Many older walkers can manage a flat kilometre but tire at the hip, where each leg has to be lifted and swung forward. A consumer health brand wants an unpowered hip-assist walking exoskeleton for them. It is worn over trousers and gives some of the effort of the backward leg back as help in the forward swing. There must be nothing to charge. The wearer must be able to sit, squat and step sideways in it, set the strength with the fingers, and take it off without help.

The brand has it made under contract by a maker of orthopaedic supports, with a sewing room, presses and small moulding machines. That shop has no moulds that unscrew threads, and little money for separate left and right tools. The brand's stock 50 mm side-release buckle and 20 mm hook-and-loop tape are to be used.

| Target or limit | Value |
|---|---|
| Volume | 20,000 sets a year |
| Cost leaving the factory | US$60 a set |
| Mass | 1.2 kg at most |
| Width across the hips, on a 75 cm waist | 480 mm at most |
| Wearer | waist 75 to 120 cm, thigh 33 to 50 cm round |
| Leg-length adjustment | at least 70 mm |
| Hip movement | at least 25° back and 105° forward |
| Help per hip, thigh 20° back | weakest 1.4 N·m or less, strongest 2.0 N·m or more |
| Push on a seated thigh | none |
| Turning the strength setting | 0.5 N·m at most |
| Hip forced against its end of travel | 12 N·m |
| Pull along the thigh attachment | 50 N without slipping or bending |
| Conditions | −10 to 45 °C, rain, sweat, a 1 m drop |

# The design

**Help in the stride, none in the chair**

The hip has to store work while the thigh is behind the body, return it in the forward swing, and then leave the thigh alone. A torsion spring fixed at both ends can't do that. If it gives 2 N·m at 20° back and is slack at 20° forward, its rate is 2/0.70 = 2.9 N·m per radian. At 120° forward, 100° past slack, a two-way spring would push back with 5 N·m. A clutch would cure that, but it is another mechanism to pay for.

I choose a cam on the thigh arm, with a roller pressed on it by a compression spring. Beyond 20° forward the cam is round, so the spring makes no turning effort. Behind that the slope blends in over 25° and then stays at 12.5 mm of lift per radian. At 20° back the lift is 6.0 mm.

The spring is 2.5 mm wire, 18 mm outside, 8.5 active coils, about 12.6 N/mm. With 1.5 mm of preload it gives (1.5 + 6.0) × 12.6 × 0.0125 = 1.2 N·m; with 8.5 mm it gives 2.3 N·m. At 30° back the force peaks at (8.5 + 8.2) × 12.6 = 210 N.

A plain sliding shoe would be cheaper than a roller. At 183 N, with friction of 0.15 and a contact about 20 mm from the pivot, it would lose 0.55 N·m, a quarter of the help. So the follower carries a sealed 624 ball bearing.

**Keeping it thin at the hip**

The pivots are 374 mm apart on the smallest waist. If the spring pointed outward, then spring (46 mm), follower (about 16 mm) and knob (15 mm) would stack to some 77 mm, and the width would reach about 500 mm. I lay the spring in the plane of the housing, in a neck that leans up and back. The housing is then 29 mm deep at its body, and the width over the knobs is about 428 mm.

The knob turns a captive M8 screw, which moves a brass spring seat through 7 mm in 5.6 turns. At 210 N, thread and thrust friction ask about 210 × 1.5 mm = 0.32 N·m. A ball clicks eight times a turn, so a setting can be counted and repeated on the other hip.

The arm swings from 30° back to 120° forward, because a deep squat needs more than the brief's 105°. At each end it meets a rubber bumper, squeezes it for 3°, then lands on a wall in the inner shell. At 12 N·m the rear lug, about 24 mm from the pivot, lands with 500 N, so the 3 mm wall has a brace behind it.

**A rigid unit on a soft belt**

Each housing is screwed to a polycarbonate hip plate. The plate hangs on the belt by two aluminium hooks about 139 mm apart, so the peak spring torque of 2.6 N·m lifts one hook and presses the other down with 19 N. Sewing the plate into the band would save the hooks, but the whole unit would then have to pass under the sewing machine. The hooks' inner legs sit between a polypropylene stiffener and 6 mm of foam, so neither hook touches the wearer.

With a one-piece band, the hip units would sit wrongly on most waists. I split the band at the spine. Both halves grip a loop-faced back pad and are set apart by 36 to 260 mm, while the webbing takes up the rest at the front.

**Down to the thigh**

The arm ends in a block where the thigh rod swivels freely, so the leg can go sideways. The rod crosses to the front of the thigh and enters a sleeve with a strap. The sleeve's axis passes 150 mm from the rod's root, so 50 N makes 7.5 N·m. Taken all as bending of a 6 mm rod (21.2 mm³), that is 355 MPa. 6061 aluminium of that size would stay bent. An 8 mm aluminium rod would hold and save about 30 g a side, but block, bushes, collet and sleeve would all grow. I keep 6 mm and use tempered 42CrMo4.

The arm's neck, 12 × 3 mm, is of the same steel. With the sleeve well inboard of it, it is twisted as well as bent. I estimate up to 500 MPa there, still to be tested.

The sleeve slides 80 mm on the rod. A collar drives a slit collet into a cone to lock it. With 0.4 N·m by hand and friction of 0.15, the collar pushes with about 200 N and the grip comes to roughly 75 N.

**What the cost aim decides**

US$60 leaves no room for a full set of left and right tools. Inner shell and cover are symmetrical about the neck's centre plane, so one mould each serves both hips. The cam is the same on both faces and is turned over. One blanking die serves both arms, which differ only in the side that is countersunk. Only hip plates, arms, rods and the band's layers with their binding are handed.

At 40,000 of most pieces a year, moulding suits the plastics. Shells and plates are polycarbonate, for a drop in the cold. Follower, collet and guide are acetal; the sleeve is glass-filled nylon. These ask for draft, walls of about 2 to 3 mm and ribs in the line of pull. Since the shop can't unscrew a mould, the collar is tapped and the sleeve's thread is cut on a lathe. Cams are sintered, then hardened on the track. Adjusting screws are cold-headed. Hooks and arms are stamped and rods bent; hinge blocks, shafts, seats and inserts are machined from bar. Foam and most of the cloth are die-cut, tapes hot-cut. Bearings, polymer bushes, pins, screws and buckle are bought.

Rain enters by the arm's slot. The works are therefore stainless, plated, painted, brass, rubber or plastic, with silicone grease, which doesn't attack polycarbonate. There are no cables; only the webbing's spare ends need a route, under a woven panel between the hooks.

**Building it and opening it**

Cam, arm and pivot bushes are joined first and lowered onto the shaft in the inner shell. Follower, spring and screw are laid in with the arm forward and the seat run back, where the spring pushes with only 1.5 × 12.6 = 19 N. The cover closes with four screws from the body side; detent and knob follow. The leg is screwed on, then the hip plate, and the unit is hung in the sewn band. For service the unit comes off the belt and its hip plate, the knob is turned to that same weak setting, unscrewed and pulled off, and the cover is opened.

**Against the brief**

- Volume: every process suits 20,000 sets, but the shop's hours for them have yet to be worked out.
- Cost: not costed, so US$60 isn't shown; parts, tools and labour must be priced before release.
- Mass: met by estimate; I reckon 1.01 kg, somewhat above the 0.92 kg I aimed at.
- Width: met, about 428 mm on the 75 cm waist.
- Waist and thigh: met; the back pad spans the 260 mm gap of a 120 cm waist, though only some 50 mm of spare webbing is then left for both ends together. The strap folds back at both ends for 33 to 50 cm.
- Leg length: met, 80 mm.
- Hip movement: met, 30° back and 120° forward.
- Help: 1.2 and 2.3 N·m without friction. At 0.15, the follower's rails alone cut the 2.3 to about 2.1, so 2.0 isn't shown; friction is to be measured, spring tolerance added, and the preload raised if they take the rest.
- Seated push: met beyond 20° forward, apart from slight drag.
- Strength setting: met by calculation, 0.32 N·m at the worst force and a few hundredths more at each click.
- 12 N·m at the stops: to be tested. I estimate 49 MPa in the rear wall against a yield of 60, the thinnest margin here. Polycarbonate yields sooner at 45 °C, so that sum must be redone hot. The hooks, at 12 / 0.139 = 86 N, need the same test.
- 50 N along the thigh: to be tested, both for collet grip and for the arm's neck.
- Heat, cold, rain and drop: to be tested.
- Taking it off: the stock buckle opens in front and the 20 mm tape peels at each thigh; older hands have to try both.

Three trade-offs remain. The slot is open to weather, and needs a wiper if rain or grit harms the works. The sideways hinge has no stop, since a crossed or spread leg could force one, so only the thigh holds it. The waist size has to be set before the aid is put on, which the brand must be asked about.

design.py (build123d, millimetres) builds the pieces and their assembly, and ends with product, the parts list, where each made piece names the folder of its shop programs. Its other words: bodies: what moves as one, the first standing still; joins: how the copies of a body hold; joints: a tree, each at 0 in the pose drawn; stops: copies that meet at the end of a range; couples: gears, screws, belts and cables; followers: pushed along until they touch; springs: their two ends; order: each copy with the way it comes from, and how far; show: about six seconds of the product at work; stands: false if it is held, hung or bolted down; mounted: what a wall, door or bench holds; in_place: wound, tied or threaded where it sits; yearly: how many are made in a year; spec: the ratings, loads, sizes and flows of such a product. Part 1 of 3:

FILE: design.py
"""Passive hip-assist walking exoskeleton: a belt, and at each hip a cam-and-spring unit that swings a thigh rod forward."""
import functools
import math
from typing import NamedTuple

from build123d import *


# ---- As worn. The right side is drawn; the left is its mirror image.
HIP_HEIGHT, HIP_SPAN = 406, 374
BELT_PITCH, TOE_IN, LEAN_IN = 9, 12.5, 4
NECK_TILT = 44  # the neck leans back from the belt's upright
HIP_RANGE, LENGTH_TRAVEL = (-30, 120), 80  # a squat or a low seat takes 110 to 120 degrees

# ---- Housing. X runs from the pivot to the knob, Z outward from the seam.
WALL, DRAFT, PIN_DRAFT = 2.2, 1, 0.7
NECK_R, NECK_END, SHUT_OFF = 15, 91.3, 3
RIM = [(-28, 0), (-23, 15), (-12, 25.8), (0, 32.4), (24, 37.6), (41, 36.3), (53, 31.6), (61, 25.5), (67.5, 18.4), (72.5, 15.5), (78, NECK_R)]  # x, half width
COVER_CROWN, SHELL_CROWN = (18.3, 2.6), (12.5, 3.4)  # height and fullness of the section
TIP_BLEND, NECK_BLEND = 10, (42, 72)
FACE_Z, FACE_BLEND, CEILING_Z, BACK_Z = 15.4, 1.6, 13, -13.5
DISH_X, DISH_D, DISH_DEPTH = 10, 44, 0.6
NOTCH_X, NOTCH_W, NOTCH_H = 4, 2, 1.5  # in the cover's rim, for prying it off
KNOB_D, KNOB_H, KNOB_X, KNOB_RIBS = 36, 15, 79, 40
SLOT_Z = -4.9  # the slot ends on the stop walls, so that a squatting thigh stays clear of them
LIP_H, LIP_INSET, LIP_FROM = 1.2, 1.2, 18
BULKHEAD_X, BULKHEAD_T, BULKHEAD_FILLET, RIB_T, LEAD_IN = 82.6, 3, 1, 1.4, 0.8
SPRING_RIB_Y, SPRING_RIB_Z, SEAT_RIB_T, SEAT_CHEEK_Z = 4.3, 8.8, 2, 6
SHELL_BOSS_FILLET, COVER_BOSS_FILLET = 2, 1.2  # at the roots of the pivot's bosses, which every stride bends
RAIL_X, RAIL_T, RAIL_TOP, GUSSET_X = (20.5, 52), 2, 5, (26, 40)
POST_D, POST_BASE_D, POST_BASE_Z, SCREW_SEAT_Z, POST_AT = 6.4, 9, -5.2, -7, [(26, 30), (52, 19.5)]
INSERT_AT, INSERT_D, INSERT_L, INSERT_WELL, INSERT_PRESS = (26, 18.5), 5.6, 6, 1, 0.08  # heat-set M4 inserts, drawn without the knurl that melts in; room for the melt under them
INSERT_FLANGE_D, INSERT_FLANGE_T, INSERT_SPIGOT_D = 10, 0.8, 6.5  # the hip plate lies on the flange, so that no preload pulls at the knurl
STOP_T, STOP_LEDGE, STOP_OVERRUN = 3, 0.3, 3  # the arm squeezes a bumper over the last degrees, then lands flat on a wall
STOP_LOW_Z, STOP_HIGH_FROM, STOP_BRACES = -1.5, 22.5, [(24, 11.7), (33.5, 8)]  # the wall is low where the cam passes; reach and length of its braces
PILOT_D, SCREW_HOLE_D, SCREW_WELL_D = 2.6, 3.2, 6  # for 2.9 mm thread-forming screws
PLAY = 0.2  # running play a side in moulded guides

# ---- Pivot, cam and follower. The spring presses a roller onto the cam, whose ramp turns the arm forward
SHAFT_D, SHAFT_PLAY, SHAFT_PRESS, SHAFT_TOP = 8, 0.02, 0.05, 12
SHAFT_COLLAR_D, SHAFT_COLLAR_T, SHAFT_TAP_L = 12, 1, 8
BUSH_D, BUSH_L, BUSH_FLANGE_D, BUSH_FLANGE_T, END_PLAY = 10, 4.5, 15, 1, 0.25  # ISO 3547, in a seat reamed 10 H7
BUSH_OVERSIZE, BUSH_PLAY, SEAT_CHAMFER = 0.08, 0.04, 0.3  # polymer bushes are drawn as sold, oversize inside and out; the H7 seat closes their bore to E10: 8.04 on the 7.98 journal, 6.04 on the rod
CAM_Z, CAM_T, CAM_R, CAM_TAIL_R, HUB_D, HUB_FLATS = 1.5, 5, 13.5, 16.5, 15, 13
CAM_START, CAM_BLEND, CAM_SLOPE = 20, 25, 12.5  # hip angle at the foot of the ramp, degrees of blend, mm of lift a radian
CAM_SCREW_R, CAM_SCREW_ANGLE, HUB_PLAY = 12.5, 22, 0.15
ROLLER_D, ROLLER_RING_D, ROLLER_PIN_D, ROLLER_PIN_L, ROLLER_PIN_PRESS = 13, 6.9, 4, 12, 0.08  # ball bearing 624, whose inner ring keeps the ISO 2338 pin in
SPACER_D, SPACER_T = 6, 1  # a ring on each side of the inner ring keeps the roller on the track and clear of the fork
SLIDER_W, SLIDER_H, SLIDER_L, SKID_T, SPRING_FOOT = 24, 12, 24, 2.5, 9
BUMPER_D, BUMPER_BORE, BUMPER_T, BUMPER_REACH, BUMPER_PRESS = 6, 3, 6, 17.5, 0.6  # tube to ISO 3302-1 E2, pushed into an open socket in the stop wall

# ---- Spring and adjuster. The knob turns a captive screw, which moves the spring's seat; a ball clicks at each step
SPRING_D, SPRING_WIRE, SPRING_COILS, SPRING_FREE, SPRING_FITTED = 18, 2.5, 8.5, 47.5, 40  # 12.6 N/mm: 1.2 to 2.3 N m with the thigh 20 degrees back
SPIGOT_D, SPIGOT_L = 12, 6
SEAT_W, SEAT_H, SEAT_T, SEAT_RELIEF_D, SEAT_RELIEF_L = 13, 19, 4, 9, 2  # from flat bar
PRELOAD_RANGE = (1.5, 8.5)  # at the weak end the spring still keeps the roller on the cam
ADJUSTER_D, ADJUSTER_PITCH, ADJUSTER_BLANK_D = 8, 1.25, 7.2  # M8, self-locking
STOP_WASHER_D, STOP_WASHER_BORE, STOP_WASHER_T = 12, 6.4, 1.6  # ISO 7089 M6
TENON_D, RIVET_D, RIVET_H = 6.3, 8.6, 1.5  # the tip is riveted over that washer: 1.5 N m on the knob puts 980 N on it, 33 MPa of shear
THRUST_PLATE_D, THRUST_PLATE_BORE, THRUST_PLATE_T = 18, 6.4, 1.6  # ISO 7093 M6; it bridges the seam and brings the spring's thrust out toward the bulkhead's rim
THRUST_D, THRUST_T, STEM_D, STEM_L, STEM_TAP_L, KNURL_L, KNURL_PRESS, KNOB_HUB_D = 12, 2, 6, 10.5, 9, 5, 0.08, 11
BALL_D, DETENT_R, DETENT_CLICKS, DETENT_DEPTH = 3, 11.3, 8, 0.5
DETENT_WIRE, DETENT_COILS, DETENT_FREE, DETENT_FITTED = 0.35, 5, 7, 5

# ---- Arm and hinge block. Y runs up the thigh, X forward.
ARM_T, ARM_HUB_R, ARM_FAN, ARM_EDGE, ARM_NECK_W, HEEL_R = 3, 12.5, 16, 6.5, 12, 37.5
FOOT_FILLETS = 8, 2  # the neck runs into the foot's upper and lower edge without a notch
LUG_R = 27.5  # a lug behind the heel, inside the housing, ends the backward swing
WINDOW_AT, WINDOW_D = (-3, -23), 9  # a hole that lightens the fan, inside the housing
M3_CLEARANCE, COUNTERSINK_D = 3.4, 6.8  # for ISO 10642 M3 heads
BLOCK_AT, BLOCK_SLOPE = (29, -59.5), 23
BLOCK_L, BLOCK_H, BLOCK_T, BLOCK_R, BLOCK_CHAMFER = 28, 15, 14.5, 5, 0.5
BLOCK_SCREW_X, BLOCK_TAP_L, BLOCK_BORE_L, ROD_Z = 8, 8, 24, 9.5
HINGE_BUSH_D, HINGE_BUSH_L = 8, 8  # ISO 3547, in a bore reamed 8 H7; one on the bore's floor and one flush with its mouth
SHOULDER_D, SHOULDER_L, ROD_SCREW_L, ROD_SCREW_HEAD_D, ROD_SCREW_HEAD_H = 4, 2, 4.5, 7, 1.8  # DIN 923 M3 x 2, in the end of the rod
SWIVEL_PLAY, ROD_SCREW_WELL_D = 0.2, 7.5  # the floor of the bore runs between the rod and that screw's head, so the rod swivels freely and the leg cannot twist it

# ---- Thigh rod: lengths from corner to corner. 50 N along the sleeve asks 340 MPa of it and up to 500 MPa of the arm's neck, so both are of tempered steel.
ROD_D, ROD_BEND_R = 6, 30
ROD_STUB, ROD_DIAGONAL, ROD_DROP = 44, 135, 176  # at its shortest the rod ends flush with the sleeve's foot, and at its longest 25 mm stay inside
ROD_BENDS, ROD_ROLL, ROD_TWIST = (51, 63), 62, -83.5
ROD_TAP_L, GUIDE_D, GUIDE_BORE, GUIDE_FLAT = 6.5, 8.45, 6.06, 4.1  # the guide is a long bush round the rod's end, and stops on the sleeve's floor and under the collet
GUIDE_GATE_Z, GUIDE_GATE_L, GUIDE_GATE_DEPTH = 4.5, 3, 0.4  # a pocket in each flat keeps the gate's vestige off the sleeve's bore
CROSS_PIN_D, CROSS_PIN_L, CROSS_PIN_Z = 2, 8, 10  # ISO 8752, through guide and rod

# ---- Sleeve, collet and collar. Z runs up from the sleeve's foot, X toward the thigh.
SLEEVE_D, SLEEVE_L = 12, 105
SLEEVE_BORE, SLEEVE_VENT_D, BORE_FLOOR = 8.6, 6.4, 2
THREAD_D, THREAD_PITCH, THREAD_L, COLLAR_TAP_L = 14, 1, 7, 10  # M14x1
CONE_D, CONE_L, COLLET_L, COLLET_SLIT, COLLET_LAND, COLLET_GRIP = 10.6, 4, 9, 1, 3, 0.04  # the cone is steep enough to let go
COLLAR_D, COLLAR_Z, COLLAR_H, NOSE_D, NOSE_H, COLLAR_FLUTES = 17, 96.5, 15.5, 11, 5.5, 8
WING_SPAN, WING_Z, WING_H, WING_R, WING_FRONT, WING_BACK = 46, 3, 40, 9, 0.8, 3.4
WING_BAR, WING_SLOT_W, WING_SLOT_L = 4.5, 6, 31
WING_BLEND, WING_SHOULDER_R, WING_ROOT_W = 2, 5, 9  # the wings flow into the tube, along its front and at their upper edge

# ---- Leg strap
STRAP_W, STRAP_T, STRAP_Z, STRAP_LOOP_R = 20, 1.5, 19.5, 3.3  # 20 mm hook-and-loop tape
THIGH_R, THIGH_X, PLY_GAP = 60, 61.5, 0.05
STRAP_FOLD = 46  # degrees round the thigh at which the outer end lies, which the wearer opens and shuts
STRAP_SPARE = 175  # the inner end is folded far back and sets the size, for thighs of 330 to 500 mm
TAB_L, TAB_T, TAB_FROM, TAB_R, TAB_STEP_R, TAB_STEP_L = 46, 1, 17, 9, 2.5, 4.2
THIGH_PAD_W, THIGH_PAD_T, THIGH_PAD_CORNER, THIGH_PAD_ARC = 30, 3, 10, (48, 205)

# ---- Hip plate and belt hooks. X forward, Y up the belt, Z outward; the pivot is at the origin.
PLATE_X, PLATE_Z, PLATE_R, PLATE_T, PLATE_END_T = 9, -27, 95, 3, 4.5
FLARE_Y, FLARE_ANGLE = 42, 11
PLATE_END_Y, PLATE_END_PAST, PLATE_END_R = (52, 81.5), 9, 7
PLATE_TOP = [(63, 81.5, 25), (36, 61, 60), (14, 50, 34)]  # corners of one arm's upper edge from the centre line: x, y, radius
PLATE_FRONT = [(63, 52, 22), (46, 28, 80), (19, -31, 22)]
PLATE_REAR = [(-32, -31, 22), (-58, 0, 30), (-68, 52, 8)]  # the edge runs up under the rear hook's screws, which bear down on it
PEDESTAL_R, PEDESTAL_SLOPE, PEDESTAL_BLEND = 9, 20, 6  # behind the housing
MOUNT_WASHER_D, MOUNT_WASHER_T, MOUNT_PLAY = 12, 1, (0.1, 0.2, 0.2)  # ISO 7093 M4; the shaft and both inserts reach through the plate as dowels, with 220 N each at 12 N m
SQUEEZE = 0.1  # each screw presses the plate by this much; its washer then seats on metal, which keeps the preload
HOOK_ANGLE, HOOK_W, HOOK_T, HOOK_R, HOOK_TOP = 50, 22, 1.5, 2, 98
HOOK_CORNER, HOOK_SLIT_PLAY = 6, 0.2  # the inner leg goes through a slit in the binding, down between stiffener and foam
HOOK_LIP, HOOK_LIP_CORNER, HOOK_LIP_DROP = 4, 1, 1  # lip and inner leg close round the webbing, against the 20 N with which the spring lifts one hook
HOOK_SCREW_Y, HOOK_RECESS_D = (73.5, 60), 9.5
HOOK_WASHER_T, STANDOFF_D, STANDOFF_L, STANDOFF_PLAY = 0.8, 7.1, 4, 0.1  # M4 standoffs, clinched flush into the hook, reach through the plate to the washers

# ---- Belt: heights above the pivots
WEBBING_W, WEBBING_T, WEBBING_Z, WEBBING_PLAY = 50, 1.2, 68, 0.5  # 50 mm webbing, to suit the buckle; it runs clear of the hooks and their screws
SPINE_GAP = 36  # the padded band is in two halves, which are moved along the webbing to bring their units to the hips of any waist
BACK_PAD_L, BACK_PAD_W, BACK_PAD_T, BACK_PAD_CORNER = 360, 70, 3, 15  # loop-faced; it spans the 260 mm between the halves at a 1200 mm waist
BACK_PAD_SEAM, BACK_PAD_BEND_R = 10, 6  # it is bar-tacked to the webbing at the spine
PATCH_L, PATCH_W, PATCH_T, PATCH_CORNER = 40, 50, 0.5, 3  # hook tape inside the rear end of each half grips the back pad and keeps the setting
CLOTH_T, PAD_T, LINING_T = 0.8, 6, 0.5
BINDING_W, BINDING_T = 6, 0.5
PANEL_W, PANEL_T, PANEL_SEAM, PANEL_STEP = 115, 0.5, 5, 3  # the woven panel between the hooks, a tunnel for the webbing
LOOP_W, LOOP_T, LOOP_FROM, LOOP_BEND_R, LOOP_STEP = 15, 1, 22, 1.5, 3  # a loop of 15 mm tape keeps the rear end of each half on the webbing
PAD_BOTTOM, PAD_END_DROP, PAD_DROP_L, PAD_RISE, PAD_PAST_HOOK, PAD_CORNER = 24, 11, 90, 9, 34, 8
STIFFENER_T, STIFFENER_Z, STIFFENER_CORNER, STIFFENER_PAST_HOOK = 1, (32, 94), 5, 8
BACK_ANGLE, BACK_FLAT, BACK_EASE, BACK_RISE_L = 48, 12, 36, 110
BUCKLE_TURN, BUCKLE_W, BUCKLE_T, BUCKLE_BAR_X, BUCKLE_END_X = 5, 57, 10.5, 27, 39
BUCKLE_BAR_R, BUCKLE_END_R, BUCKLE_MOUTH, BUCKLE_SHIFT, BUCKLE_EDGE_R = 3.4, 2.8, 16, 34, 0.8

# ---- Worked out from the sizes above
NECK_ANGLE = 90 + NECK_TILT - BELT_PITCH  # of the neck, seen from an upright thigh
ARM_Z = CAM_Z - CAM_T / 2 - ARM_T
HUB_L = CAM_T + 2 * ARM_T
SHAFT_SHOULDER = ARM_Z - BUSH_FLANGE_T - END_PLAY
SPIGOT_END = BACK_Z - PLATE_T + SQUEEZE  # of the shaft and the inserts
INSERT_Z = BACK_Z + INSERT_FLANGE_T
INSERT_TIP_D = INSERT_D - 2 * INSERT_L * math.tan(math.radians(PIN_DRAFT))  # the shank tapers like its cored hole
FORK_GAP = CAM_T + 2 * SPACER_T
STOP_ANGLE = 90 + NECK_ANGLE - ARM_FAN - HIP_RANGE[1]  # between the neck and the arm's edge, as it touches a bumper
LUG_FAN = 360 - 2 * STOP_ANGLE - (HIP_RANGE[1] - HIP_RANGE[0]) - ARM_FAN
ROLLER_X = CAM_R + ROLLER_D / 2
SEAT_STOPS = [ROLLER_X + SPRING_FOOT + SPRING_FREE - preload for preload in reversed(PRELOAD_RANGE)]  # strong, weak
KNOB_CEILING = KNOB_X + KNOB_H - WALL
BALL_X = KNOB_CEILING + DETENT_DEPTH - BALL_D / 2
POCKET_FLOOR = BALL_X - BALL_D / 2 - DETENT_FITTED
COLLET_Z = SLEEVE_L - CONE_L
GUIDE_L = COLLET_Z - LENGTH_TRAVEL - BORE_FLOOR
FLOOR_RISE = 0.3 * (SLEEVE_BORE - SLEEVE_VENT_D)  # the drill's point
THRUST_X = BULKHEAD_X - THRUST_PLATE_T
THREAD_END = SEAT_STOPS[0] - SPIGOT_L - THRUST_X  # on the adjusting screw: the shoulder that the stop washer lies on
ROD_IN_BLOCK = BLOCK_BORE_L - SWIVEL_PLAY / 2
ROD_SCREW_WELL_L = BLOCK_L - BLOCK_BORE_L - SHOULDER_L + SWIVEL_PLAY
HOOK_WEB = STANDOFF_L - HOOK_T + SQUEEZE  # of the plate, under a hook screw's washer
HOOK_INSIDE_R = PLATE_R - PLATE_END_T - HOOK_T
SPARE_R = HOOK_INSIDE_R - WEBBING_PLAY - WEBBING_T / 2  # of the webbing's spare ends, its outer ply
WEBBING_R = SPARE_R - WEBBING_T - PLY_GAP
BAND_T = CLOTH_T + STIFFENER_T + PAD_T + LINING_T
BAND_R = WEBBING_R - WEBBING_T / 2 - BINDING_T - BAND_T / 2
CLOTH_R = BAND_R + (BAND_T - CLOTH_T) / 2
STIFFENER_R = CLOTH_R - (CLOTH_T + STIFFENER_T) / 2
PAD_R = STIFFENER_R - (STIFFENER_T + PAD_T) / 2
LINING_R = PAD_R - (PAD_T + LINING_T) / 2
PAD_TOP = HOOK_TOP - HOOK_T - BINDING_T
HOOK_GAP = HOOK_INSIDE_R - math.sqrt((STIFFENER_R - STIFFENER_T / 2) ** 2 - (HOOK_W / 2) ** 2)  # the inner leg's edges lie on the stiffener
HOOK_LEG = HOOK_TOP - WEBBING_Z + WEBBING_W / 2 + HOOK_LIP_DROP + HOOK_T


def polar(radius, angle):
    return Vector(radius, 0).rotate(Axis.Z, angle)


def eased(x, start, end):
    """0 before start and 1 after end, with a smooth step between."""
    t = min(max((x - start) / (end - start), 0), 1)
    return t * t * (3 - 2 * t)


def cam_lift(hip):
    """How far the roller is lifted at that hip angle: a blend, then an even ramp."""
    turn, blend = math.radians(max(CAM_START - hip, 0)), math.radians(CAM_BLEND)
    return CAM_SLOPE * (turn ** 2 / (2 * blend) if turn < blend else turn - blend / 2)


def both_sides(x, y):
    return [(x, y), (x, -y)]


BUMPER_AT = tuple(Vector(BUMPER_REACH, -ARM_EDGE - BUMPER_D / 2).rotate(Axis.Z, STOP_ANGLE))[:2]
BUMPERS = both_sides(*BUMPER_AT)
POSTS = [spot for post in POST_AT for spot in both_sides(*post)]
MOUNTS = [(0, 0), *both_sides(*INSERT_AT)]
CAM_SCREWS = [polar(CAM_SCREW_R, -90 + way * CAM_SCREW_ANGLE) for way in (1, -1)]
BLOCK_SCREWS = [(BLOCK_SCREW_X, 0), (-BLOCK_SCREW_X, 0)]
HINGE_BUSH_X = [BLOCK_L / 2 - BLOCK_BORE_L, BLOCK_L / 2 - HINGE_BUSH_L]

# ---- Frames
BELT = Pos(0, 0, HIP_HEIGHT) * Rot(BELT_PITCH, 0, 0)
ON_BELT = Pos(-HIP_SPAN / 2, 0, 0) * Rot(0, 0, TOE_IN) * Plane((0, 0, 0), x_dir=(0, -1, 0), z_dir=(-1, 0, 0)).location
ON_PLATE = Rot(-LEAN_IN, 0, 0) * Rot(0, 0, 90 + NECK_TILT)
PLATE = BELT * ON_BELT
HOUSING = PLATE * ON_PLATE
ALONG_X = Rot(0, 90, 0)  # lays a piece's Z along X
WAIST_AXIS = Pos(PLATE_X, 0, PLATE_Z - PLATE_R)
HOOK_SEATS = [WAIST_AXIS * Rot(0, way * HOOK_ANGLE, 0) * Pos(0, 0, PLATE_R - PLATE_END_T) for way in (1, -1)]
ON_ARM = Pos(*BLOCK_AT, ARM_Z + ARM_T) * Rot(0, 0, -BLOCK_SLOPE)
FIRST_CORNER = Pos(ROD_STUB, 0, 0) * Rot(ROD_ROLL, 0, 0) * Rot(0, 0, -ROD_BENDS[0])
SECOND_CORNER = FIRST_CORNER * Pos(ROD_DIAGONAL, 0, 0) * Rot(ROD_TWIST, 0, 0) * Rot(0, 0, -ROD_BENDS[1])
ROD_TIP = SECOND_CORNER * Pos(ROD_DROP, 0, 0) * Rot(0, -90, 0)  # Z runs up the rod
ROD_END = Pos(-ROD_IN_BLOCK, 0, 0) * Rot(0, -90, 0)  # Z points out of the stub
CROSS_PIN = ROD_TIP * Pos(0, 0, CROSS_PIN_Z) * ALONG_X
STOP_FACE = Rot(0, 0, STOP_ANGLE - STOP_OVERRUN) * Pos(0, -ARM_EDGE)  # X runs out along the face
BUCKLE = Pos((ON_BELT * WAIST_AXIS).position) * Rot(90, -BUCKLE_TURN, 0) * Pos(BUCKLE_SHIFT, WEBBING_Z, WEBBING_R)  # beside the right front hook


# ---------------------------------------------------------------- Housing
def rim_points(inset=0.0, count=36):
    """Points along one side of the seam, from the tip to the neck's end, that far inside the skin."""
    with BuildLine() as rim:
        Spline(*RIM, tangents=((0, 1), (1, 0)))
        Line(RIM[-1], (NECK_END + 3, NECK_R))
    line = rim.wire()
    steps = [(k + 0.5) / (count - 0.5) for k in range(count)]
    return [((line @ t).X, line @ t + (line % t).rotate(Axis.Z, -90) * inset) for t in steps]


def crowned(point, blend):
    """The cover's skin rolls over into its flat face, which is dished beside the pivot."""
    near = max(blend - abs(point.Z - FACE_Z), 0)
    dish = DISH_DEPTH * (1 - eased(math.hypot(point.X - DISH_X, point.Y), 0, DISH_D / 2))
    return Vector(point.X, point.Y, min(point.Z, FACE_Z) - near ** 2 / (4 * blend) - dish)


def arch(x, width, height, fullness, base, blend=0.0):
    """Half a cross-section of the housing: a superellipse that leaves the seam with draft."""
    lean = math.tan(math.radians(1.5 * DRAFT)) * abs(height - base)
    points, count = [], 20 if blend else 12
    step = math.pi / count
    for k in range(count + 1):
        c, s = math.cos(k * step), abs(math.sin(k * step))
        reach = (abs(c) ** fullness + s ** fullness) ** (-1 / fullness)
        point = Vector(x, (width - lean * s * reach) * c * reach, base + (height - base) * s * reach * (0 < k < count))
        points.append(crowned(point, blend) if blend else point)
    tangents = [Vector(0, -lean * step, way * (height - base) * step) for way in (1, -1)]
    curve = Edge.make_spline(points, tangents, parameters=list(range(count + 1)), scale=False)
    return Face(Wire([curve, Edge.make_line(points[-1], points[0])]))


def neck_end(side):
    return Plane((NECK_END, 0, 0), z_dir=Vector(1, 0, 0).rotate(Axis.Y, -side * SHUT_OFF))


@functools.cache
def pebble(side, wall=0.0):
    """The skin of the cover (side 1) or the inner shell (-1), or the room that a wall leaves inside it."""
    crown, fullness = COVER_CROWN if side > 0 else SHELL_CROWN
    sections = []
    for x, point in rim_points(wall):
        neck = eased(x, *NECK_BLEND)
        tip = (1 - (max(TIP_BLEND - x, 0) / (TIP_BLEND - RIM[0][0])) ** fullness) ** (1 / fullness)
        height = (crown + (NECK_R - crown) * neck - wall) * tip
        blend = FACE_BLEND + (FACE_Z - NECK_R - FACE_BLEND) * neck if side > 0 and not wall else 0
        sections.append(arch(point.X, point.Y, side * height, fullness + (2 - fullness) * neck, -side * (LIP_H + PLAY) * bool(wall), blend))
    with BuildPart() as part:
        loft(sections)
        if side > 0 and wall:
            split(bisect_by=Plane.XY.offset(CEILING_Z), keep=Keep.BOTTOM)
        if not wall:
            split(bisect_by=neck_end(side), keep=Keep.BOTTOM)
    return part.part


def lip_outline(inset, start):
    points = [point for _, point in rim_points(inset) if point.X > start - 8]
    with BuildSketch() as sketch:
        with BuildLine():
            Spline(*points)
            mirror(about=Plane.XZ)
            for end in (points[0], points[-1]):
                Line(end, (end.X, -end.Y))
        make_face()
        with Locations((start, 0)):
            Rectangle(KNOB_X - start, 100, align=(Align.MIN, Align.CENTER), mode=Mode.INTERSECT)
    return sketch.sketch


def rib(side, z, xs, ys, lead_in=None):
    """A rib, and its twin across the centre line, from its crest at z out to the shell on that side. lead_in: a point by the crest's edge that is chamfered."""
    with BuildPart() as part:
        with BuildSketch(Plane.XY.offset(z)):
            with Locations(*both_sides(sum(xs) / 2, sum(ys) / 2)):
                Rectangle(xs[1] - xs[0], ys[1] - ys[0])
        extrude(amount=side * 25, taper=-DRAFT * 0.6)
        if lead_in:
            chamfer(list({part.edges().sort_by_distance((x, y, z))[0] for x, y in both_sides(*lead_in)}), LEAD_IN)
    return part.part


def boss(side, z, d, spots, height=25, draft=-DRAFT):
    """Round bosses from their faces at z toward that side; with a positive draft, the pins that core holes."""
    with BuildPart() as part:
        with Locations(*[Pos(x, y, z) * Rot(0 if side > 0 else 180, 0, 0) for x, y in spots]):
            tip = d / 2 - height * math.tan(math.radians(draft))
            Cone(d / 2, tip, height, align=(Align.CENTER, Align.CENTER, Align.MIN))
    return part.part


def bulkhead(side):
    """The wall that takes the spring's thrust, filleted to the neck on both faces. By its draft the thrust plate bears on its rim."""
    bore, lean = NECK_R - WALL, THRUST_PLATE_D / 2 * math.tan(math.radians(DRAFT * 0.6))
    front, back = BULKHEAD_X + lean, BULKHEAD_X + BULKHEAD_T
    with BuildPart() as part:
        with BuildSketch():
            with Locations((front - BULKHEAD_FILLET, bore - BULKHEAD_FILLET)):
                Rectangle(back - front + 2 * BULKHEAD_FILLET, BULKHEAD_FILLET + WALL / 2, align=(Align.MIN, Align.MIN))
            with Locations((front - BULKHEAD_FILLET - lean, bore - BULKHEAD_FILLET + PLAY), (back + BULKHEAD_FILLET + lean, bore - BULKHEAD_FILLET + PLAY)):
                Circle(BULKHEAD_FILLET, mode=Mode.SUBTRACT)
        revolve(axis=Axis.X, revolution_arc=side * 180)
        add(rib(side, 0, (front, back), (0, NECK_R + 1), lead_in=(front, NECK_R / 2)))
    return part.part


def neck_ribs(side):
    """What both shells carry: the spring's bed, the seat's guide, the thrust wall and the detent's boss."""
    across = lambda thickness: (SPRING_RIB_Y - thickness / 2, SPRING_RIB_Y + thickness / 2)
    seat_way, cheek = (SEAT_STOPS[0] - 2, THRUST_X - 2 * PLAY), SEAT_W / 2 + PLAY
    return [
        rib(side, side * SPRING_RIB_Z, (ROLLER_X + SPRING_FOOT, SEAT_STOPS[0] - 1), across(RIB_T)),
        rib(side, side * (SEAT_H / 2 + PLAY), seat_way, across(SEAT_RIB_T)),
        rib(side, side * SEAT_CHEEK_Z, seat_way, (cheek, cheek + SEAT_RIB_T), lead_in=(sum(seat_way) / 2, cheek)),
        bulkhead(side),
        rib(side, 0, (BULKHEAD_X + 1, NECK_END + 5), (DETENT_R - BALL_D / 2 - 1.2, NECK_R + 1)),
    ]


def neck_bores():
    """The adjuster's journal, and a detent pocket on either hand, half in each shell."""
    with BuildPart() as part:
        with BuildSketch(Plane.YZ.offset(BULKHEAD_X - 1)):
            Circle(STEM_D / 2 + PLAY)
        extrude(amount=BULKHEAD_T + 2)
        with BuildSketch(Plane.YZ.offset(POCKET_FLOOR)):
            with Locations((DETENT_R, 0), (-DETENT_R, 0)):
                Circle(BALL_D / 2 + PLAY)
        extrude(amount=NECK_END - POCKET_FLOOR + 1)
    return part.part


def rails():
    return rib(-1, RAIL_TOP, RAIL_X, (SLIDER_W / 2 + PLAY, SLIDER_W / 2 + PLAY + RAIL_T), lead_in=(sum(RAIL_X) / 2, SLIDER_W / 2))


def stop_walls():
    """Each runs from a bumper's socket out into the rim, with a brace behind the places where the arm's lug and its front edge land."""
    with BuildPart() as part:
        for start, top, inset in ((BUMPER_REACH, STOP_LOW_Z, 0), (STOP_HIGH_FROM, -PLAY, PLAY)):
            with BuildSketch(Plane(STOP_FACE).offset(top)):
                with Locations((start, STOP_LEDGE - inset / 2)):
                    Rectangle(HEEL_R, STOP_T + STOP_LEDGE - inset, align=(Align.MIN, Align.MAX))
            extrude(amount=-25, taper=-DRAFT * 0.6)
        for reach, length in STOP_BRACES:
            with BuildSketch(Plane(STOP_FACE).offset(-PLAY)):
                with Locations((reach, 2 * PLAY - STOP_T)):
                    Rectangle(STOP_T, length, align=(Align.CENTER, Align.MAX))
            extrude(amount=-25, taper=-DRAFT * 0.6)
        mirror(about=Plane.XZ)
        add(boss(-1, STOP_LOW_Z, BUMPER_D + 2 * RIB_T, BUMPERS))
    return part.part


def pivot_boss(side):
    if side > 0:
        return boss(side, ARM_Z + HUB_L + BUSH_FLANGE_T + END_PLAY, SHAFT_COLLAR_D, [(0, 0)])
    return boss(side, SHAFT_SHOULDER - SHAFT_COLLAR_T, SHAFT_D + 5, [(0, 0)])


def inner_features(side):
    edge = SLIDER_W / 2
    if side > 0:
        return neck_ribs(side) + [
            rib(side, CAM_Z + SLIDER_H / 2 + PLAY, RAIL_X, (edge - 0.4 - RIB_T, edge - 0.4)),
            boss(side, 0, POST_D, POSTS),
        ]
    return neck_ribs(side) + [
        rails(),
        stop_walls(),
        *[rib(side, -PLAY, (x - RIB_T / 2, x + RIB_T / 2), (edge + RAIL_T / 2, 40)) for x in GUSSET_X],
        rib(side, CAM_Z - SLIDER_H / 2 - PLAY, (RAIL_X[0] + 1, RAIL_X[1] - 1), (edge - RIB_T, edge + 1)),
        boss(side, POST_BASE_Z, POST_BASE_D, POSTS),
        boss(side, INSERT_Z + INSERT_L + INSERT_WELL + 1.5, INSERT_FLANGE_D, MOUNTS[1:]),
        boss(side, 0, POST_D, POSTS),
    ]


@functools.cache
def shell_blank(side):
    """The half housing before it is hollowed."""
    with BuildPart() as part:
        add(pebble(side))
        if side < 0:
            add(boss(1, BACK_Z, SHAFT_D + 5, MOUNTS[:1], height=3.2, draft=-5))
            add(boss(1, INSERT_Z, INSERT_FLANGE_D, MOUNTS[1:], height=2.2, draft=-5))
            add(boss(-1, SCREW_SEAT_Z, SCREW_WELL_D, POSTS), mode=Mode.SUBTRACT)
            add(boss(1, INSERT_Z, INSERT_D - INSERT_PRESS, MOUNTS[1:], height=INSERT_L + INSERT_WELL, draft=PIN_DRAFT), mode=Mode.SUBTRACT)
    return part.part


def hollow(side):
    """The room inside a half housing, less its ribs and bosses."""
    with BuildPart() as part:
        add(pebble(side, WALL))
        add(pivot_boss(side), mode=Mode.SUBTRACT)
        fillet(part.edges(Select.NEW), COVER_BOSS_FILLET if side > 0 else SHELL_BOSS_FILLET)
        for feature in inner_features(side):
            add(feature, mode=Mode.SUBTRACT)
    return part.part


@functools.cache
def make_cover():
    with BuildPart() as part:
        add(shell_blank(1))
        with BuildSketch():  # the rebate for the inner shell's lip; the posts stay whole
            add(lip_outline(LIP_INSET - 0.15, LIP_FROM - 1))
            with Locations(*POSTS):
                Circle(POST_D / 2 + 0.5, mode=Mode.SUBTRACT)
        extrude(amount=LIP_H + PLAY / 2, dir=(0, 0, 1), mode=Mode.SUBTRACT)
        add(hollow(1), mode=Mode.SUBTRACT)
        add(neck_bores(), mode=Mode.SUBTRACT)
        add(boss(-1, SHAFT_TOP + 0.7, SHAFT_D + PLAY / 2, MOUNTS[:1], draft=-PIN_DRAFT), mode=Mode.SUBTRACT)
        add(boss(1, 0, PILOT_D, POSTS, draft=PIN_DRAFT) & pebble(1, WALL), mode=Mode.SUBTRACT)  # pilots of the shell screws
        with BuildSketch(Plane.XY.offset(NOTCH_H)):
            with Locations((NOTCH_X, 0)):
                Rectangle(NOTCH_W, 90)
        extrude(amount=-NOTCH_H - 1, taper=-SHUT_OFF, mode=Mode.SUBTRACT)
    return part.part


def arm_slot():
    """All that the arm sweeps, from one stop face round to the other."""
    root, end = ((STOP_FACE * Pos(reach, 0)).position for reach in (0, 50))
    with BuildPart() as part:
        with BuildSketch(Plane.XY.offset(SLOT_Z)):
            Polygon((end.X, end.Y), (-40, end.Y), (-40, -end.Y), (end.X, -end.Y), (root.X - root.Y * (end.X - root.X) / (end.Y - root.Y), 0), align=None)
        extrude(amount=-SLOT_Z + 2, dir=(0, 0, 1), taper=-DRAFT)
    return part.part


@functools.cache
def inner_shell_moulding():
    with BuildPart() as part:
        add(shell_blank(-1))
        extrude(lip_outline(LIP_INSET, LIP_FROM), amount=LIP_H, dir=(0, 0, 1))
        add(rails() & Box(200, 100, 20, align=(Align.CENTER, Align.CENTER, Align.MIN), mode=Mode.PRIVATE))
        add(hollow(-1), mode=Mode.SUBTRACT)
        add(arm_slot(), mode=Mode.SUBTRACT)
        add(neck_bores(), mode=Mode.SUBTRACT)
        add(boss(1, BACK_Z, SHAFT_D - 0.6, MOUNTS[:1]), mode=Mode.SUBTRACT)
        add(boss(1, SCREW_SEAT_Z, SCREW_HOLE_D, POSTS), mode=Mode.SUBTRACT)
        add(boss(1, STOP_LOW_Z - BUMPER_T, BUMPER_D - BUMPER_PRESS, BUMPERS, draft=-PIN_DRAFT), mode=Mode.SUBTRACT)
    return part.part


def make_inner_shell():
    with BuildPart() as part:
        add(inner_shell_moulding())
        with Locations((0, 0, SHAFT_SHOULDER - SHAFT_COLLAR_T)):
            CounterSinkHole((SHAFT_D - SHAFT_PRESS) / 2, SHAFT_D / 2 + 0.3, -BACK_Z, counter_sink_angle=90)  # reamed
    return part.part


# ---------------------------------------------------------------- Mechanism
def turned(*profile):
    """A solid of revolution about Z through the points (radius, z)."""
    with BuildPart() as part:
        with BuildSketch(Plane.XZ):
            Polygon(*profile, align=None)
        revolve(axis=Axis.Z)
    return part.part


def tube(outer, inner, length):
    return turned((inner / 2, 0), (outer / 2, 0), (outer / 2, length), (inner / 2, length))


def drilled(d, depth, point=118):
    """A blind hole along -Z, with the drill's point."""
    return turned((0, 0), (d / 2, 0), (d / 2, -depth), (0, -depth - d / 2 / math.tan(math.radians(point / 2))))


def make_pivot_shaft():
    stub, journal, collar = SHAFT_D / 2, (SHAFT_D - SHAFT_PLAY) / 2, SHAFT_SHOULDER - SHAFT_COLLAR_T
    with BuildPart() as part:
        with BuildSketch(Plane.XZ):
            Polygon((0, SPIGOT_END), (stub, SPIGOT_END), (stub, collar), (SHAFT_COLLAR_D / 2, collar), (SHAFT_COLLAR_D / 2, SHAFT_SHOULDER),
                    (journal, SHAFT_SHOULDER), (journal, SHAFT_TOP), (0, SHAFT_TOP), align=None)
        revolve(axis=Axis.Z)
        ends = part.edges().filter_by(GeomType.CIRCLE).sort_by(Axis.Z)
        chamfer([ends[0], ends[-1]], 0.5)
        with Locations(Pos(0, 0, SPIGOT_END) * Rot(180, 0, 0)):
            Hole(4 / 2, SHAFT_TAP_L)  # M4
            add(drilled(3.3, SHAFT_TAP_L + 1.5), mode=Mode.SUBTRACT)
    return part.part


def make_insert():
    """Z is 0 under the flange, on the shell's boss; the spigot reaches through the hip plate."""
    end = INSERT_Z - SPIGOT_END
    with BuildPart() as part:
        with BuildSketch(Plane.XZ):
            Polygon((0, -INSERT_L), (INSERT_TIP_D / 2, -INSERT_L), (INSERT_D / 2, 0), (INSERT_FLANGE_D / 2, 0), (INSERT_FLANGE_D / 2, INSERT_FLANGE_T),
                    (INSERT_SPIGOT_D / 2, INSERT_FLANGE_T), (INSERT_SPIGOT_D / 2, end), (0, end), align=None)
        revolve(axis=Axis.Z)
        ends = part.edges().filter_by(GeomType.CIRCLE).sort_by(Axis.Z)
        chamfer([ends[0], ends[-1]], SEAT_CHAMFER)
        Hole(4 / 2)  # M4
    return part.part


def hub_outline(play=0.0):
    """The two flats by which the cam drives the arm."""
    with BuildSketch() as sketch:
        Circle(HUB_D / 2 + play)
        Rectangle(HUB_D + 2, HUB_FLATS + 2 * play, mode=Mode.INTERSECT)
    return sketch.sketch


def cam_outline():
    """A round dwell for sitting, the ramp, and a tail that takes the two screws."""
    def touch(hip):
        """Where the roller touches the cam at that hip angle."""
        centre = lambda h: polar(ROLLER_X + cam_lift(h), NECK_ANGLE - h)
        return centre(hip) + (centre(hip - 0.01) - centre(hip + 0.01)).normalized().rotate(Axis.Z, 90) * ROLLER_D / 2

    ramp = [touch(CAM_START - k) for k in range(0, CAM_START - HIP_RANGE[0] + 6, 3)]
    dwell = polar(CAM_R, -20)
    tail = [polar(CAM_TAIL_R, -90 + way * 2 * CAM_SCREW_ANGLE) for way in (-1, 1)]
    with BuildSketch() as sketch:
        with BuildLine():
            RadiusArc(dwell, polar(CAM_R, NECK_ANGLE - CAM_START), -CAM_R)
            Spline(polar(CAM_R, NECK_ANGLE - CAM_START), *ramp[1:])
            Line(ramp[-1], tail[0])
            RadiusArc(*tail, -CAM_TAIL_R)
            Line(tail[1], dwell)
        make_face()
        for corner, radius in ((ramp[-1], 1.5), (tail[0], 4), (tail[1], 4)):
            fillet(sketch.vertices().sort_by_distance(corner)[0], radius)
    return sketch.sketch


def make_cam():
    """The same on both faces, so that it is turned over for the other hip."""
    with BuildPart() as part:
        extrude(cam_outline(), amount=CAM_T / 2, both=True)
        extrude(hub_outline(), amount=HUB_L / 2, both=True)
        with Locations(*[Rot(turn, 0, 0) * Pos(0, 0, HUB_L / 2) for turn in (0, 180)]):
            CounterSinkHole(BUSH_D / 2, BUSH_D / 2 + SEAT_CHAMFER, HUB_L, counter_sink_angle=90)  # reamed H7
        with Locations(*CAM_SCREWS):
            Hole(3 / 2)  # M3
    return part.part


def arm_outline():
    """A fan whose front edge and lug meet the stops, a neck, and the foot that carries the block."""
    front, heel, lug = Rot(0, 0, ARM_FAN), Rot(0, 0, -ARM_FAN), Rot(0, 0, -LUG_FAN)
    foot = Pos(*BLOCK_AT) * Rot(0, 0, -BLOCK_SLOPE)
    at = lambda frame, x, y: (frame * Pos(x, y)).position
    with BuildSketch() as sketch:
        Polygon(at(front, ARM_EDGE, 0), (0, 5), at(lug, -ARM_EDGE, 0), at(lug, -ARM_EDGE, -60), at(front, ARM_EDGE, -60), align=None)
        Circle(LUG_R, mode=Mode.INTERSECT)
        Polygon(at(front, ARM_EDGE, 0), (0, 5), at(heel, -ARM_EDGE, 0), at(heel, -ARM_EDGE, -60), at(front, ARM_EDGE, -60), align=None)
        Circle(HEEL_R, mode=Mode.INTERSECT)
        Circle(ARM_HUB_R)
        with Locations(front * Pos(ARM_EDGE, -20)):
            Rectangle(ARM_NECK_W, 45, align=(Align.MAX, Align.MAX))
        with Locations(foot):
            Rectangle(BLOCK_L, BLOCK_H)
        fillet(sketch.vertices().sort_by_distance(at(heel, -ARM_EDGE, -HEEL_R))[0], 6)
        for reach in (HEEL_R, Vector(BLOCK_AT).length):
            fillet(sketch.vertices().sort_by_distance(at(front, ARM_EDGE - ARM_NECK_W, -reach))[0], 4)
        for way, radius in zip((1, -1), FOOT_FILLETS):
            fillet(sketch.vertices().sort_by_distance(at(foot, BLOCK_L / 2, way * BLOCK_H / 2))[0], BLOCK_R)
            fillet(sketch.vertices().sort_by_distance(at(foot, BLOCK_R - BLOCK_L / 2, way * BLOCK_H / 2))[0], radius)
        for frame, radius in ((lug, ARM_T / 2), (heel, ARM_T)):
            fillet(sketch.vertices().sort_by_distance(at(frame, -ARM_EDGE, -LUG_R))[0], radius)
        for way, frame in ((1, front), (-1, lug)):
            fillet(sketch.vertices().sort_by_distance(at(frame, way * ARM_EDGE, -ARM_HUB_R))[0], 3)
    return sketch.sketch


ARM_SCREWS = CAM_SCREWS + [(Pos(*BLOCK_AT) * Rot(0, 0, -BLOCK_SLOPE) * Pos(*spot)).position for spot in BLOCK_SCREWS]


@functools.cache
def make_right_arm():
    with BuildPart() as part:
        with BuildSketch():
            add(arm_outline())
            add(hub_outline(HUB_PLAY), mode=Mode.SUBTRACT)
            with Locations(WINDOW_AT):
                Circle(WINDOW_D / 2, mode=Mode.SUBTRACT)
        extrude(amount=ARM_T)
        with Locations(*[Pos(spot) * Rot(180, 0, 0) for spot in ARM_SCREWS]):
            CounterSinkHole(M3_CLEARANCE / 2, COUNTERSINK_D / 2, counter_sink_angle=90)
    return part.part


def left_hand(shape):
    with BuildPart() as part:
        add(shape)
        mirror(about=Plane.XZ, mode=Mode.REPLACE)
    return part.part


def make_left_arm():
    return left_hand(make_right_arm())


def make_bumper():
    return tube(BUMPER_D, BUMPER_BORE, BUMPER_T)


def slider_blank():
    """About the roller's axis; the spring's axis is X."""
    half, nose = SLIDER_W / 2, ROLLER_D / 2 - 1.5
    with BuildPart() as part:
        with BuildSketch(Plane.XY.offset(CAM_Z)) as plan:
            Polygon((-nose, 4), (-nose, -4), (0, -half), (SLIDER_L, -half), (SLIDER_L, SKID_T - half), (SPRING_FOOT, SKID_T - half),
                    (SPRING_FOOT, half - SKID_T), (SLIDER_L, half - SKID_T), (SLIDER_L, half), (0, half), align=None)
            fillet(plan.vertices().filter_by_position(Axis.X, -nose, 0), 3)
        extrude(amount=SLIDER_H / 2, both=True, taper=DRAFT * 0.6)
        for width, heights in ((SPIGOT_D - 0.4, (WALL / 2, -WALL / 2)), (WALL, (SPIGOT_D / 2 - CAM_Z, 0.2 - SLIDER_H / 2))):  # the spring's pilot, a cross
            for height in heights:
                with BuildSketch(Plane((SPRING_FOOT - 1, 0, CAM_Z))):
                    Rectangle(SPIGOT_L + 1, width, align=(Align.MIN, Align.CENTER))
                extrude(amount=height, taper=DRAFT * 0.6)
    return part.part


def slider_fork():
    """The room for the roller and the cam's lobe, open toward the pivot."""
    reach = ROLLER_D / 2 + 0.5
    with BuildPart() as part:
        with BuildSketch(Plane.XY.offset(CAM_Z)):
            Polygon((-20, 20), (-20, -20), (3.5, -20), (3.5, 0.5 - SLIDER_W / 2 + SKID_T), (reach, -reach - 1), (reach, reach + 1),
                    (3.5, SLIDER_W / 2 - SKID_T - 0.5), (3.5, 20), align=None)
        extrude(amount=FORK_GAP, both=True)
        with BuildSketch(Plane.YZ.offset(reach)):
            with Locations((0, CAM_Z)):
                Rectangle(50, FORK_GAP)
        extrude(amount=-27, taper=-DRAFT * 0.6, mode=Mode.INTERSECT)
    return part.part


def make_slider():
    with BuildPart() as part:
        add(slider_blank())
        add(slider_fork(), mode=Mode.SUBTRACT)
        Hole((ROLLER_PIN_D - ROLLER_PIN_PRESS) / 2)
    return part.part

def make_main_spring():
    return tube(SPRING_D, SPRING_D - 2 * SPRING_WIRE, SPRING_FITTED)


def make_detent_spring():
    return tube(BALL_D, BALL_D - 2 * DETENT_WIRE, DETENT_FITTED)


def make_spring_seat():
    """Each end runs between two cheeks of one shell, which keep it from turning and are pushed along the seam, not apart."""
    with BuildPart() as part:
        with BuildSketch():
            Rectangle(SEAT_W, SEAT_H)
        extrude(amount=SEAT_T)
        with BuildSketch():
            Circle(SPIGOT_D / 2)
        extrude(amount=-SPIGOT_L)
        chamfer(part.edges().sort_by(Axis.Z)[0], 0.5)
        with Locations((0, 0, SEAT_T)):
            CounterBoreHole(ADJUSTER_D / 2, SEAT_RELIEF_D / 2, SEAT_RELIEF_L)  # M8, clear of the screw's run-out
    return part.part


def adjuster_blank(tail):
    """Z is 0 at the collar's thrust face. The tenon stands that far out of the stop washer."""
    tip = THREAD_END - STOP_WASHER_T - tail
    with BuildPart() as part:
        with BuildSketch(Plane.XZ):
            Polygon((0, tip), (TENON_D / 2, tip), (TENON_D / 2, THREAD_END), (ADJUSTER_D / 2, THREAD_END), (ADJUSTER_D / 2, -THRUST_T - ADJUSTER_PITCH),
                    (ADJUSTER_BLANK_D / 2, -THRUST_T - ADJUSTER_PITCH), (ADJUSTER_BLANK_D / 2, -THRUST_T), (THRUST_D / 2, -THRUST_T), (THRUST_D / 2, 0),
                    (STEM_D / 2, 0), (STEM_D / 2, STEM_L), (0, STEM_L), align=None)
        revolve(axis=Axis.Z)
        chamfer(part.edges().filter_by(GeomType.CIRCLE).sort_by(Axis.Z)[-1], 0.4)
        with Locations((0, 0, STEM_L)):
            Hole(3 / 2, STEM_TAP_L)  # M3
            add(drilled(2.5, STEM_TAP_L + 1.5), mode=Mode.SUBTRACT)
    return part.part


def make_adjuster():
    """The seat stops on the collar and on the riveted washer, so that the thrust of a hard turn stays in the screw."""
    with BuildPart() as part:
        add(adjuster_blank(0))
        with Locations((0, 0, THREAD_END - STOP_WASHER_T)):
            Cylinder(RIVET_D / 2, RIVET_H, align=(Align.CENTER, Align.CENTER, Align.MAX))
    return part.part


def knob_blank():
    """Z is 0 at the skirt's rim."""
    with BuildPart() as part:
        Cone(KNOB_D / 2, KNOB_D / 2 - KNOB_H * math.tan(math.radians(DRAFT)), KNOB_H, align=(Align.CENTER, Align.CENTER, Align.MIN))
        fillet(part.edges().sort_by(Axis.Z)[-1], 2)
        with PolarLocations(KNOB_D / 2 + 0.3, KNOB_RIBS), Locations((0, 0, 1)):
            Cone(0.8, 1.05, KNOB_H, align=(Align.CENTER, Align.CENTER, Align.MIN), mode=Mode.SUBTRACT)
        with Locations((0, 0, KNOB_H)):  # a screw draws the knob onto its knurl and keeps it there
            Cone(M3_CLEARANCE / 2, COUNTERSINK_D / 2, (COUNTERSINK_D - M3_CLEARANCE) / 2, align=(Align.CENTER, Align.CENTER, Align.MAX), mode=Mode.SUBTRACT)
    return part.part


def knob_room():
    ceiling, hub_face, stem_end = KNOB_CEILING - KNOB_X, BULKHEAD_X + BULKHEAD_T + 0.6 - KNOB_X, THRUST_X + STEM_L - KNOB_X
    bore = (STEM_D - KNURL_PRESS) / 2
    with BuildPart() as part:
        with BuildSketch(Plane.XZ):
            Polygon((0, 0), (NECK_R + 0.7, 0), (NECK_R + 0.4, ceiling), (KNOB_HUB_D / 2 + 0.1, ceiling), (KNOB_HUB_D / 2, hub_face), (bore + 0.4, hub_face),
                    (bore, hub_face + 0.4), (bore, stem_end), (M3_CLEARANCE / 2, stem_end), (M3_CLEARANCE / 2, KNOB_H), (0, KNOB_H), align=None)
        revolve(axis=Axis.Z)
        with Locations((0, 0, BALL_X - KNOB_X)), PolarLocations(DETENT_R, DETENT_CLICKS):
            Sphere(BALL_D / 2, rotation=(90, 0, 0))
    return part.part


def make_knob():
    with BuildPart() as part:
        add(knob_blank())
        add(knob_room(), mode=Mode.SUBTRACT)
    return part.part


# ---------------------------------------------------------------- Leg
def make_hinge_block():
    """Z is 0 on the arm's foot; the rod enters at +X, its screw from behind."""
    with BuildPart() as part:
        with BuildSketch():
            RectangleRounded(BLOCK_L, BLOCK_H, BLOCK_R)
        extrude(amount=BLOCK_T)
        chamfer(part.edges().group_by(Axis.Z)[-1], BLOCK_CHAMFER)
        with BuildSketch():
            with Locations(*BLOCK_SCREWS):
                Circle(3 / 2)  # M3; the bushes cover their ends
        extrude(amount=BLOCK_TAP_L, mode=Mode.SUBTRACT)
        with Locations(Pos(BLOCK_L / 2, 0, ROD_Z) * ALONG_X):
            CounterSinkHole(HINGE_BUSH_D / 2, HINGE_BUSH_D / 2 + SEAT_CHAMFER, BLOCK_BORE_L - 0.5, counter_sink_angle=90)  # reamed H7
            Hole((HINGE_BUSH_D - 0.2) / 2, BLOCK_BORE_L)
        with Locations(Pos(-BLOCK_L / 2, 0, ROD_Z) * Rot(0, -90, 0)):
            CounterBoreHole((SHOULDER_D + SWIVEL_PLAY) / 2, ROD_SCREW_WELL_D / 2, ROD_SCREW_WELL_L)
    return part.part


@functools.cache
def make_right_rod():
    """The origin is where the stub leaves the block; the stub is the pin of the sideways hinge."""
    with BuildPart() as part:
        with BuildLine() as path:
            FilletPolyline((-ROD_IN_BLOCK, 0, 0), FIRST_CORNER.position, SECOND_CORNER.position, ROD_TIP.position, radius=ROD_BEND_R)
        with BuildSketch(Plane.YZ.offset(-ROD_IN_BLOCK)):
            Circle(ROD_D / 2)
        sweep(path=path.wire())
        chamfer([face.edge() for face in part.faces().filter_by(GeomType.PLANE)], 0.5)
        with Locations(CROSS_PIN):
            Hole(CROSS_PIN_D / 2, ROD_D)
        with Locations(ROD_END):
            Hole(3 / 2, ROD_TAP_L)  # M3
            add(drilled(2.5, ROD_TAP_L + 2), mode=Mode.SUBTRACT)
    return part.part


def make_left_rod():
    return left_hand(make_right_rod())


def guide_core():
    """The bore is closest at its lower end, where the rod bears."""
    return turned((0, 0), (GUIDE_BORE / 2, 0), (GUIDE_BORE / 2 + GUIDE_L * math.tan(math.radians(DRAFT / 2)), GUIDE_L), (0, GUIDE_L))


def make_guide_bush():
    """Its lower edge is bevelled to suit the floor of the sleeve's bore; two flats take the parting line and the gate."""
    with BuildPart() as part:
        with BuildSketch(Plane.XZ):
            Polygon((0, 0), (SLEEVE_VENT_D / 2, 0), (GUIDE_D / 2, FLOOR_RISE * (GUIDE_D - SLEEVE_VENT_D) / (SLEEVE_BORE - SLEEVE_VENT_D)), (GUIDE_D / 2, GUIDE_L), (0, GUIDE_L), align=None)
        revolve(axis=Axis.Z)
        Box(2 * GUIDE_D, 2 * GUIDE_FLAT, 3 * GUIDE_L, mode=Mode.INTERSECT)
        with Locations(*[(0, way * GUIDE_FLAT, GUIDE_GATE_Z) for way in (1, -1)]):
            Box(GUIDE_D, 2 * GUIDE_GATE_DEPTH, GUIDE_GATE_L, mode=Mode.SUBTRACT)
        add(guide_core(), mode=Mode.SUBTRACT)
        with Locations(Pos(0, 0, CROSS_PIN_Z - BORE_FLOOR) * ALONG_X):
            Hole((CROSS_PIN_D + PLAY / 2) / 2)
    return part.part


def collet_pin():
    """The bore above the fingers' land opens out, so that the ring at the top stays clear of the rod."""
    bore = (ROD_D - COLLET_GRIP) / 2
    return turned((0, COLLET_LAND), (bore, COLLET_LAND), (bore + (COLLET_L - COLLET_LAND) * math.tan(math.radians(SHUT_OFF)), COLLET_L), (0, COLLET_L))


def make_collet():
    top, bore = CONE_D / 2, (ROD_D - COLLET_GRIP) / 2
    with BuildPart() as part:
        with BuildSketch(Plane.XZ):
            Polygon((bore, 0), (SLEEVE_BORE / 2, 0), (top, CONE_L), (top, COLLET_L), (bore, COLLET_L), align=None)
        revolve(axis=Axis.Z)
        add(collet_pin(), mode=Mode.SUBTRACT)
        with BuildSketch(Plane.XY.offset(COLLET_L - 2)):
            Rectangle(CONE_D + 2, COLLET_SLIT)
            Rectangle(COLLET_SLIT, CONE_D + 2)
        extrude(amount=-COLLET_L, taper=-DRAFT, mode=Mode.SUBTRACT)
    return part.part


def collar_blank():
    with BuildPart() as part:
        with BuildSketch(Plane.XZ) as profile:
            Polygon((0, 0), (COLLAR_D / 2 + 0.2, 0), (COLLAR_D / 2 - 0.1, COLLAR_H), (NOSE_D / 2, COLLAR_H), (NOSE_D / 2 - 0.3, COLLAR_H + NOSE_H), (0, COLLAR_H + NOSE_H), align=None)
            fillet([profile.vertices().sort_by_distance(corner)[0] for corner in ((COLLAR_D / 2, COLLAR_H), (NOSE_D / 2, COLLAR_H + NOSE_H))], 1.4)
        revolve(axis=Axis.Z)
        with PolarLocations(COLLAR_D / 2 + 2.8, COLLAR_FLUTES), Locations((0, 0, 1.5)):
            Cone(3, 3.2, COLLAR_H, align=(Align.CENTER, Align.CENTER, Align.MIN), mode=Mode.SUBTRACT)
    return part.part


def collar_moulding():
    shoulder, top, core = COLLET_Z + COLLET_L - COLLAR_Z, COLLAR_H + NOSE_H, (THREAD_D - THREAD_PITCH) / 2 - 0.1
    with BuildPart() as part:
        add(collar_blank())
        with BuildSketch(Plane.XZ) as room:
            Polygon((0, 0), (core, 0), (core - 0.2, shoulder), (ROD_D / 2 + 0.4, shoulder), (ROD_D / 2 + 0.25, top), (0, top), align=None)
            fillet(room.vertices().sort_by_distance((core, shoulder))[0], 0.6)
        revolve(axis=Axis.Z, mode=Mode.SUBTRACT)
    return part.part


def make_collar():
    with BuildPart() as part:
        add(collar_moulding())
        with Locations(Rot(180, 0, 0)):
            Hole(THREAD_D / 2, COLLAR_TAP_L)
            add(drilled(THREAD_D - THREAD_PITCH, COLLAR_TAP_L + 1.5 * THREAD_PITCH), mode=Mode.SUBTRACT)
    return part.part


WING_BAR_Y = (WING_SPAN - WING_BAR) / 2


def sleeve_blank():
    thread = SLEEVE_L - THREAD_L
    with BuildPart() as part:
        with BuildSketch(Plane.YZ, mode=Mode.PRIVATE) as wings:
            with Locations((0, WING_Z + WING_H / 2)):
                RectangleRounded(WING_SPAN, WING_H, WING_R)
                with GridLocations(WING_SPAN - 2 * WING_BAR - WING_SLOT_W, 0, 2, 1):
                    SlotOverall(WING_SLOT_L, WING_SLOT_W, rotation=90, mode=Mode.SUBTRACT)
            with Locations((0, WING_Z + WING_H)):
                RectangleRounded(WING_ROOT_W, 4 * WING_SHOULDER_R, WING_BLEND)
            fillet([wings.vertices().sort_by_distance((way * WING_ROOT_W / 2, WING_Z + WING_H))[0] for way in (1, -1)], WING_SHOULDER_R)
        extrude(wings.sketch, amount=WING_BACK, taper=2 * DRAFT)
        extrude(wings.sketch, amount=-WING_FRONT, taper=20)
        fillet(part.faces().sort_by(Axis.X)[-1].edges(), 1.4)
        with BuildSketch(Plane.XZ) as profile:
            Polygon((0, 0), (SLEEVE_D / 2, 0), (SLEEVE_D / 2, thread - 1.5), (THREAD_D / 2, thread), (THREAD_D / 2, SLEEVE_L - 0.5), (THREAD_D / 2 - 0.5, SLEEVE_L),
                    (0, SLEEVE_L), align=None)
            fillet(profile.vertices().sort_by_distance((SLEEVE_D / 2, 0))[0], 1.5)
        revolve(axis=Axis.Z)
        fillet(part.edges(Select.NEW).filter_by(Axis.Z).group_by(Axis.X)[0], WING_BLEND)
    return part.part


def make_sleeve():
    with BuildPart() as part:
        add(sleeve_blank())
        add(turned((0, 0), (SLEEVE_VENT_D / 2 + 0.2, 0), (SLEEVE_VENT_D / 2, BORE_FLOOR), (SLEEVE_BORE / 2, BORE_FLOOR + FLOOR_RISE), (SLEEVE_BORE / 2, COLLET_Z),
                   (CONE_D / 2, SLEEVE_L), (0, SLEEVE_L)), mode=Mode.SUBTRACT)
    return part.part


# ---------------------------------------------------------------- Hip plate and hooks
def waist_solid(inset):
    """All that lies within the plate's outer face, or that far inside it: a cylinder that flares out over the hip."""
    r, low = PLATE_R - inset, -45
    with BuildPart() as part:
        with BuildSketch() as profile:
            Polygon((0, low), (r + (FLARE_Y - low) * math.tan(math.radians(FLARE_ANGLE)), low), (r, FLARE_Y), (r, 95), (0, 95), align=None)
            fillet(profile.vertices().sort_by_distance((r, FLARE_Y))[0], 90 + inset)
        revolve(axis=Axis.Y, revolution_arc=-180)
    return WAIST_AXIS * part.part


def pedestal(inset):
    """The raised seat of the housing, round its three screws."""
    with BuildPart() as part:
        with BuildSketch(Plane(ON_PLATE).offset(BACK_Z - inset)) as seat:
            Polygon(MOUNTS[0], MOUNTS[2], MOUNTS[1], align=None)
            offset(amount=PEDESTAL_R - inset * 0.7)
        extrude(amount=-38, taper=-PEDESTAL_SLOPE)
        fillet(part.faces().sort_by(Axis(Plane(ON_PLATE).origin, Plane(ON_PLATE).z_dir))[-1].edges(), 4 - inset)
    return part.part


def plate_form(inset):
    """The waist's curve, and the seat that grows out of it."""
    with BuildPart() as part:
        add(waist_solid(inset))
        add(pedestal(inset))
        fillet(part.edges(Select.NEW), PEDESTAL_BLEND + inset)
    return part.part


def plate_inside():
    with BuildPart() as part:
        add(plate_form(PLATE_T))
        with Locations(*[seat * Pos(0, FLARE_Y, 0) for seat in HOOK_SEATS]):  # flats for the hooks
            Box(2 * HOOK_W, HOOK_TOP, 2 * PLATE_END_T, align=(Align.CENTER, Align.MIN, Align.MIN), mode=Mode.SUBTRACT)
    return part.part
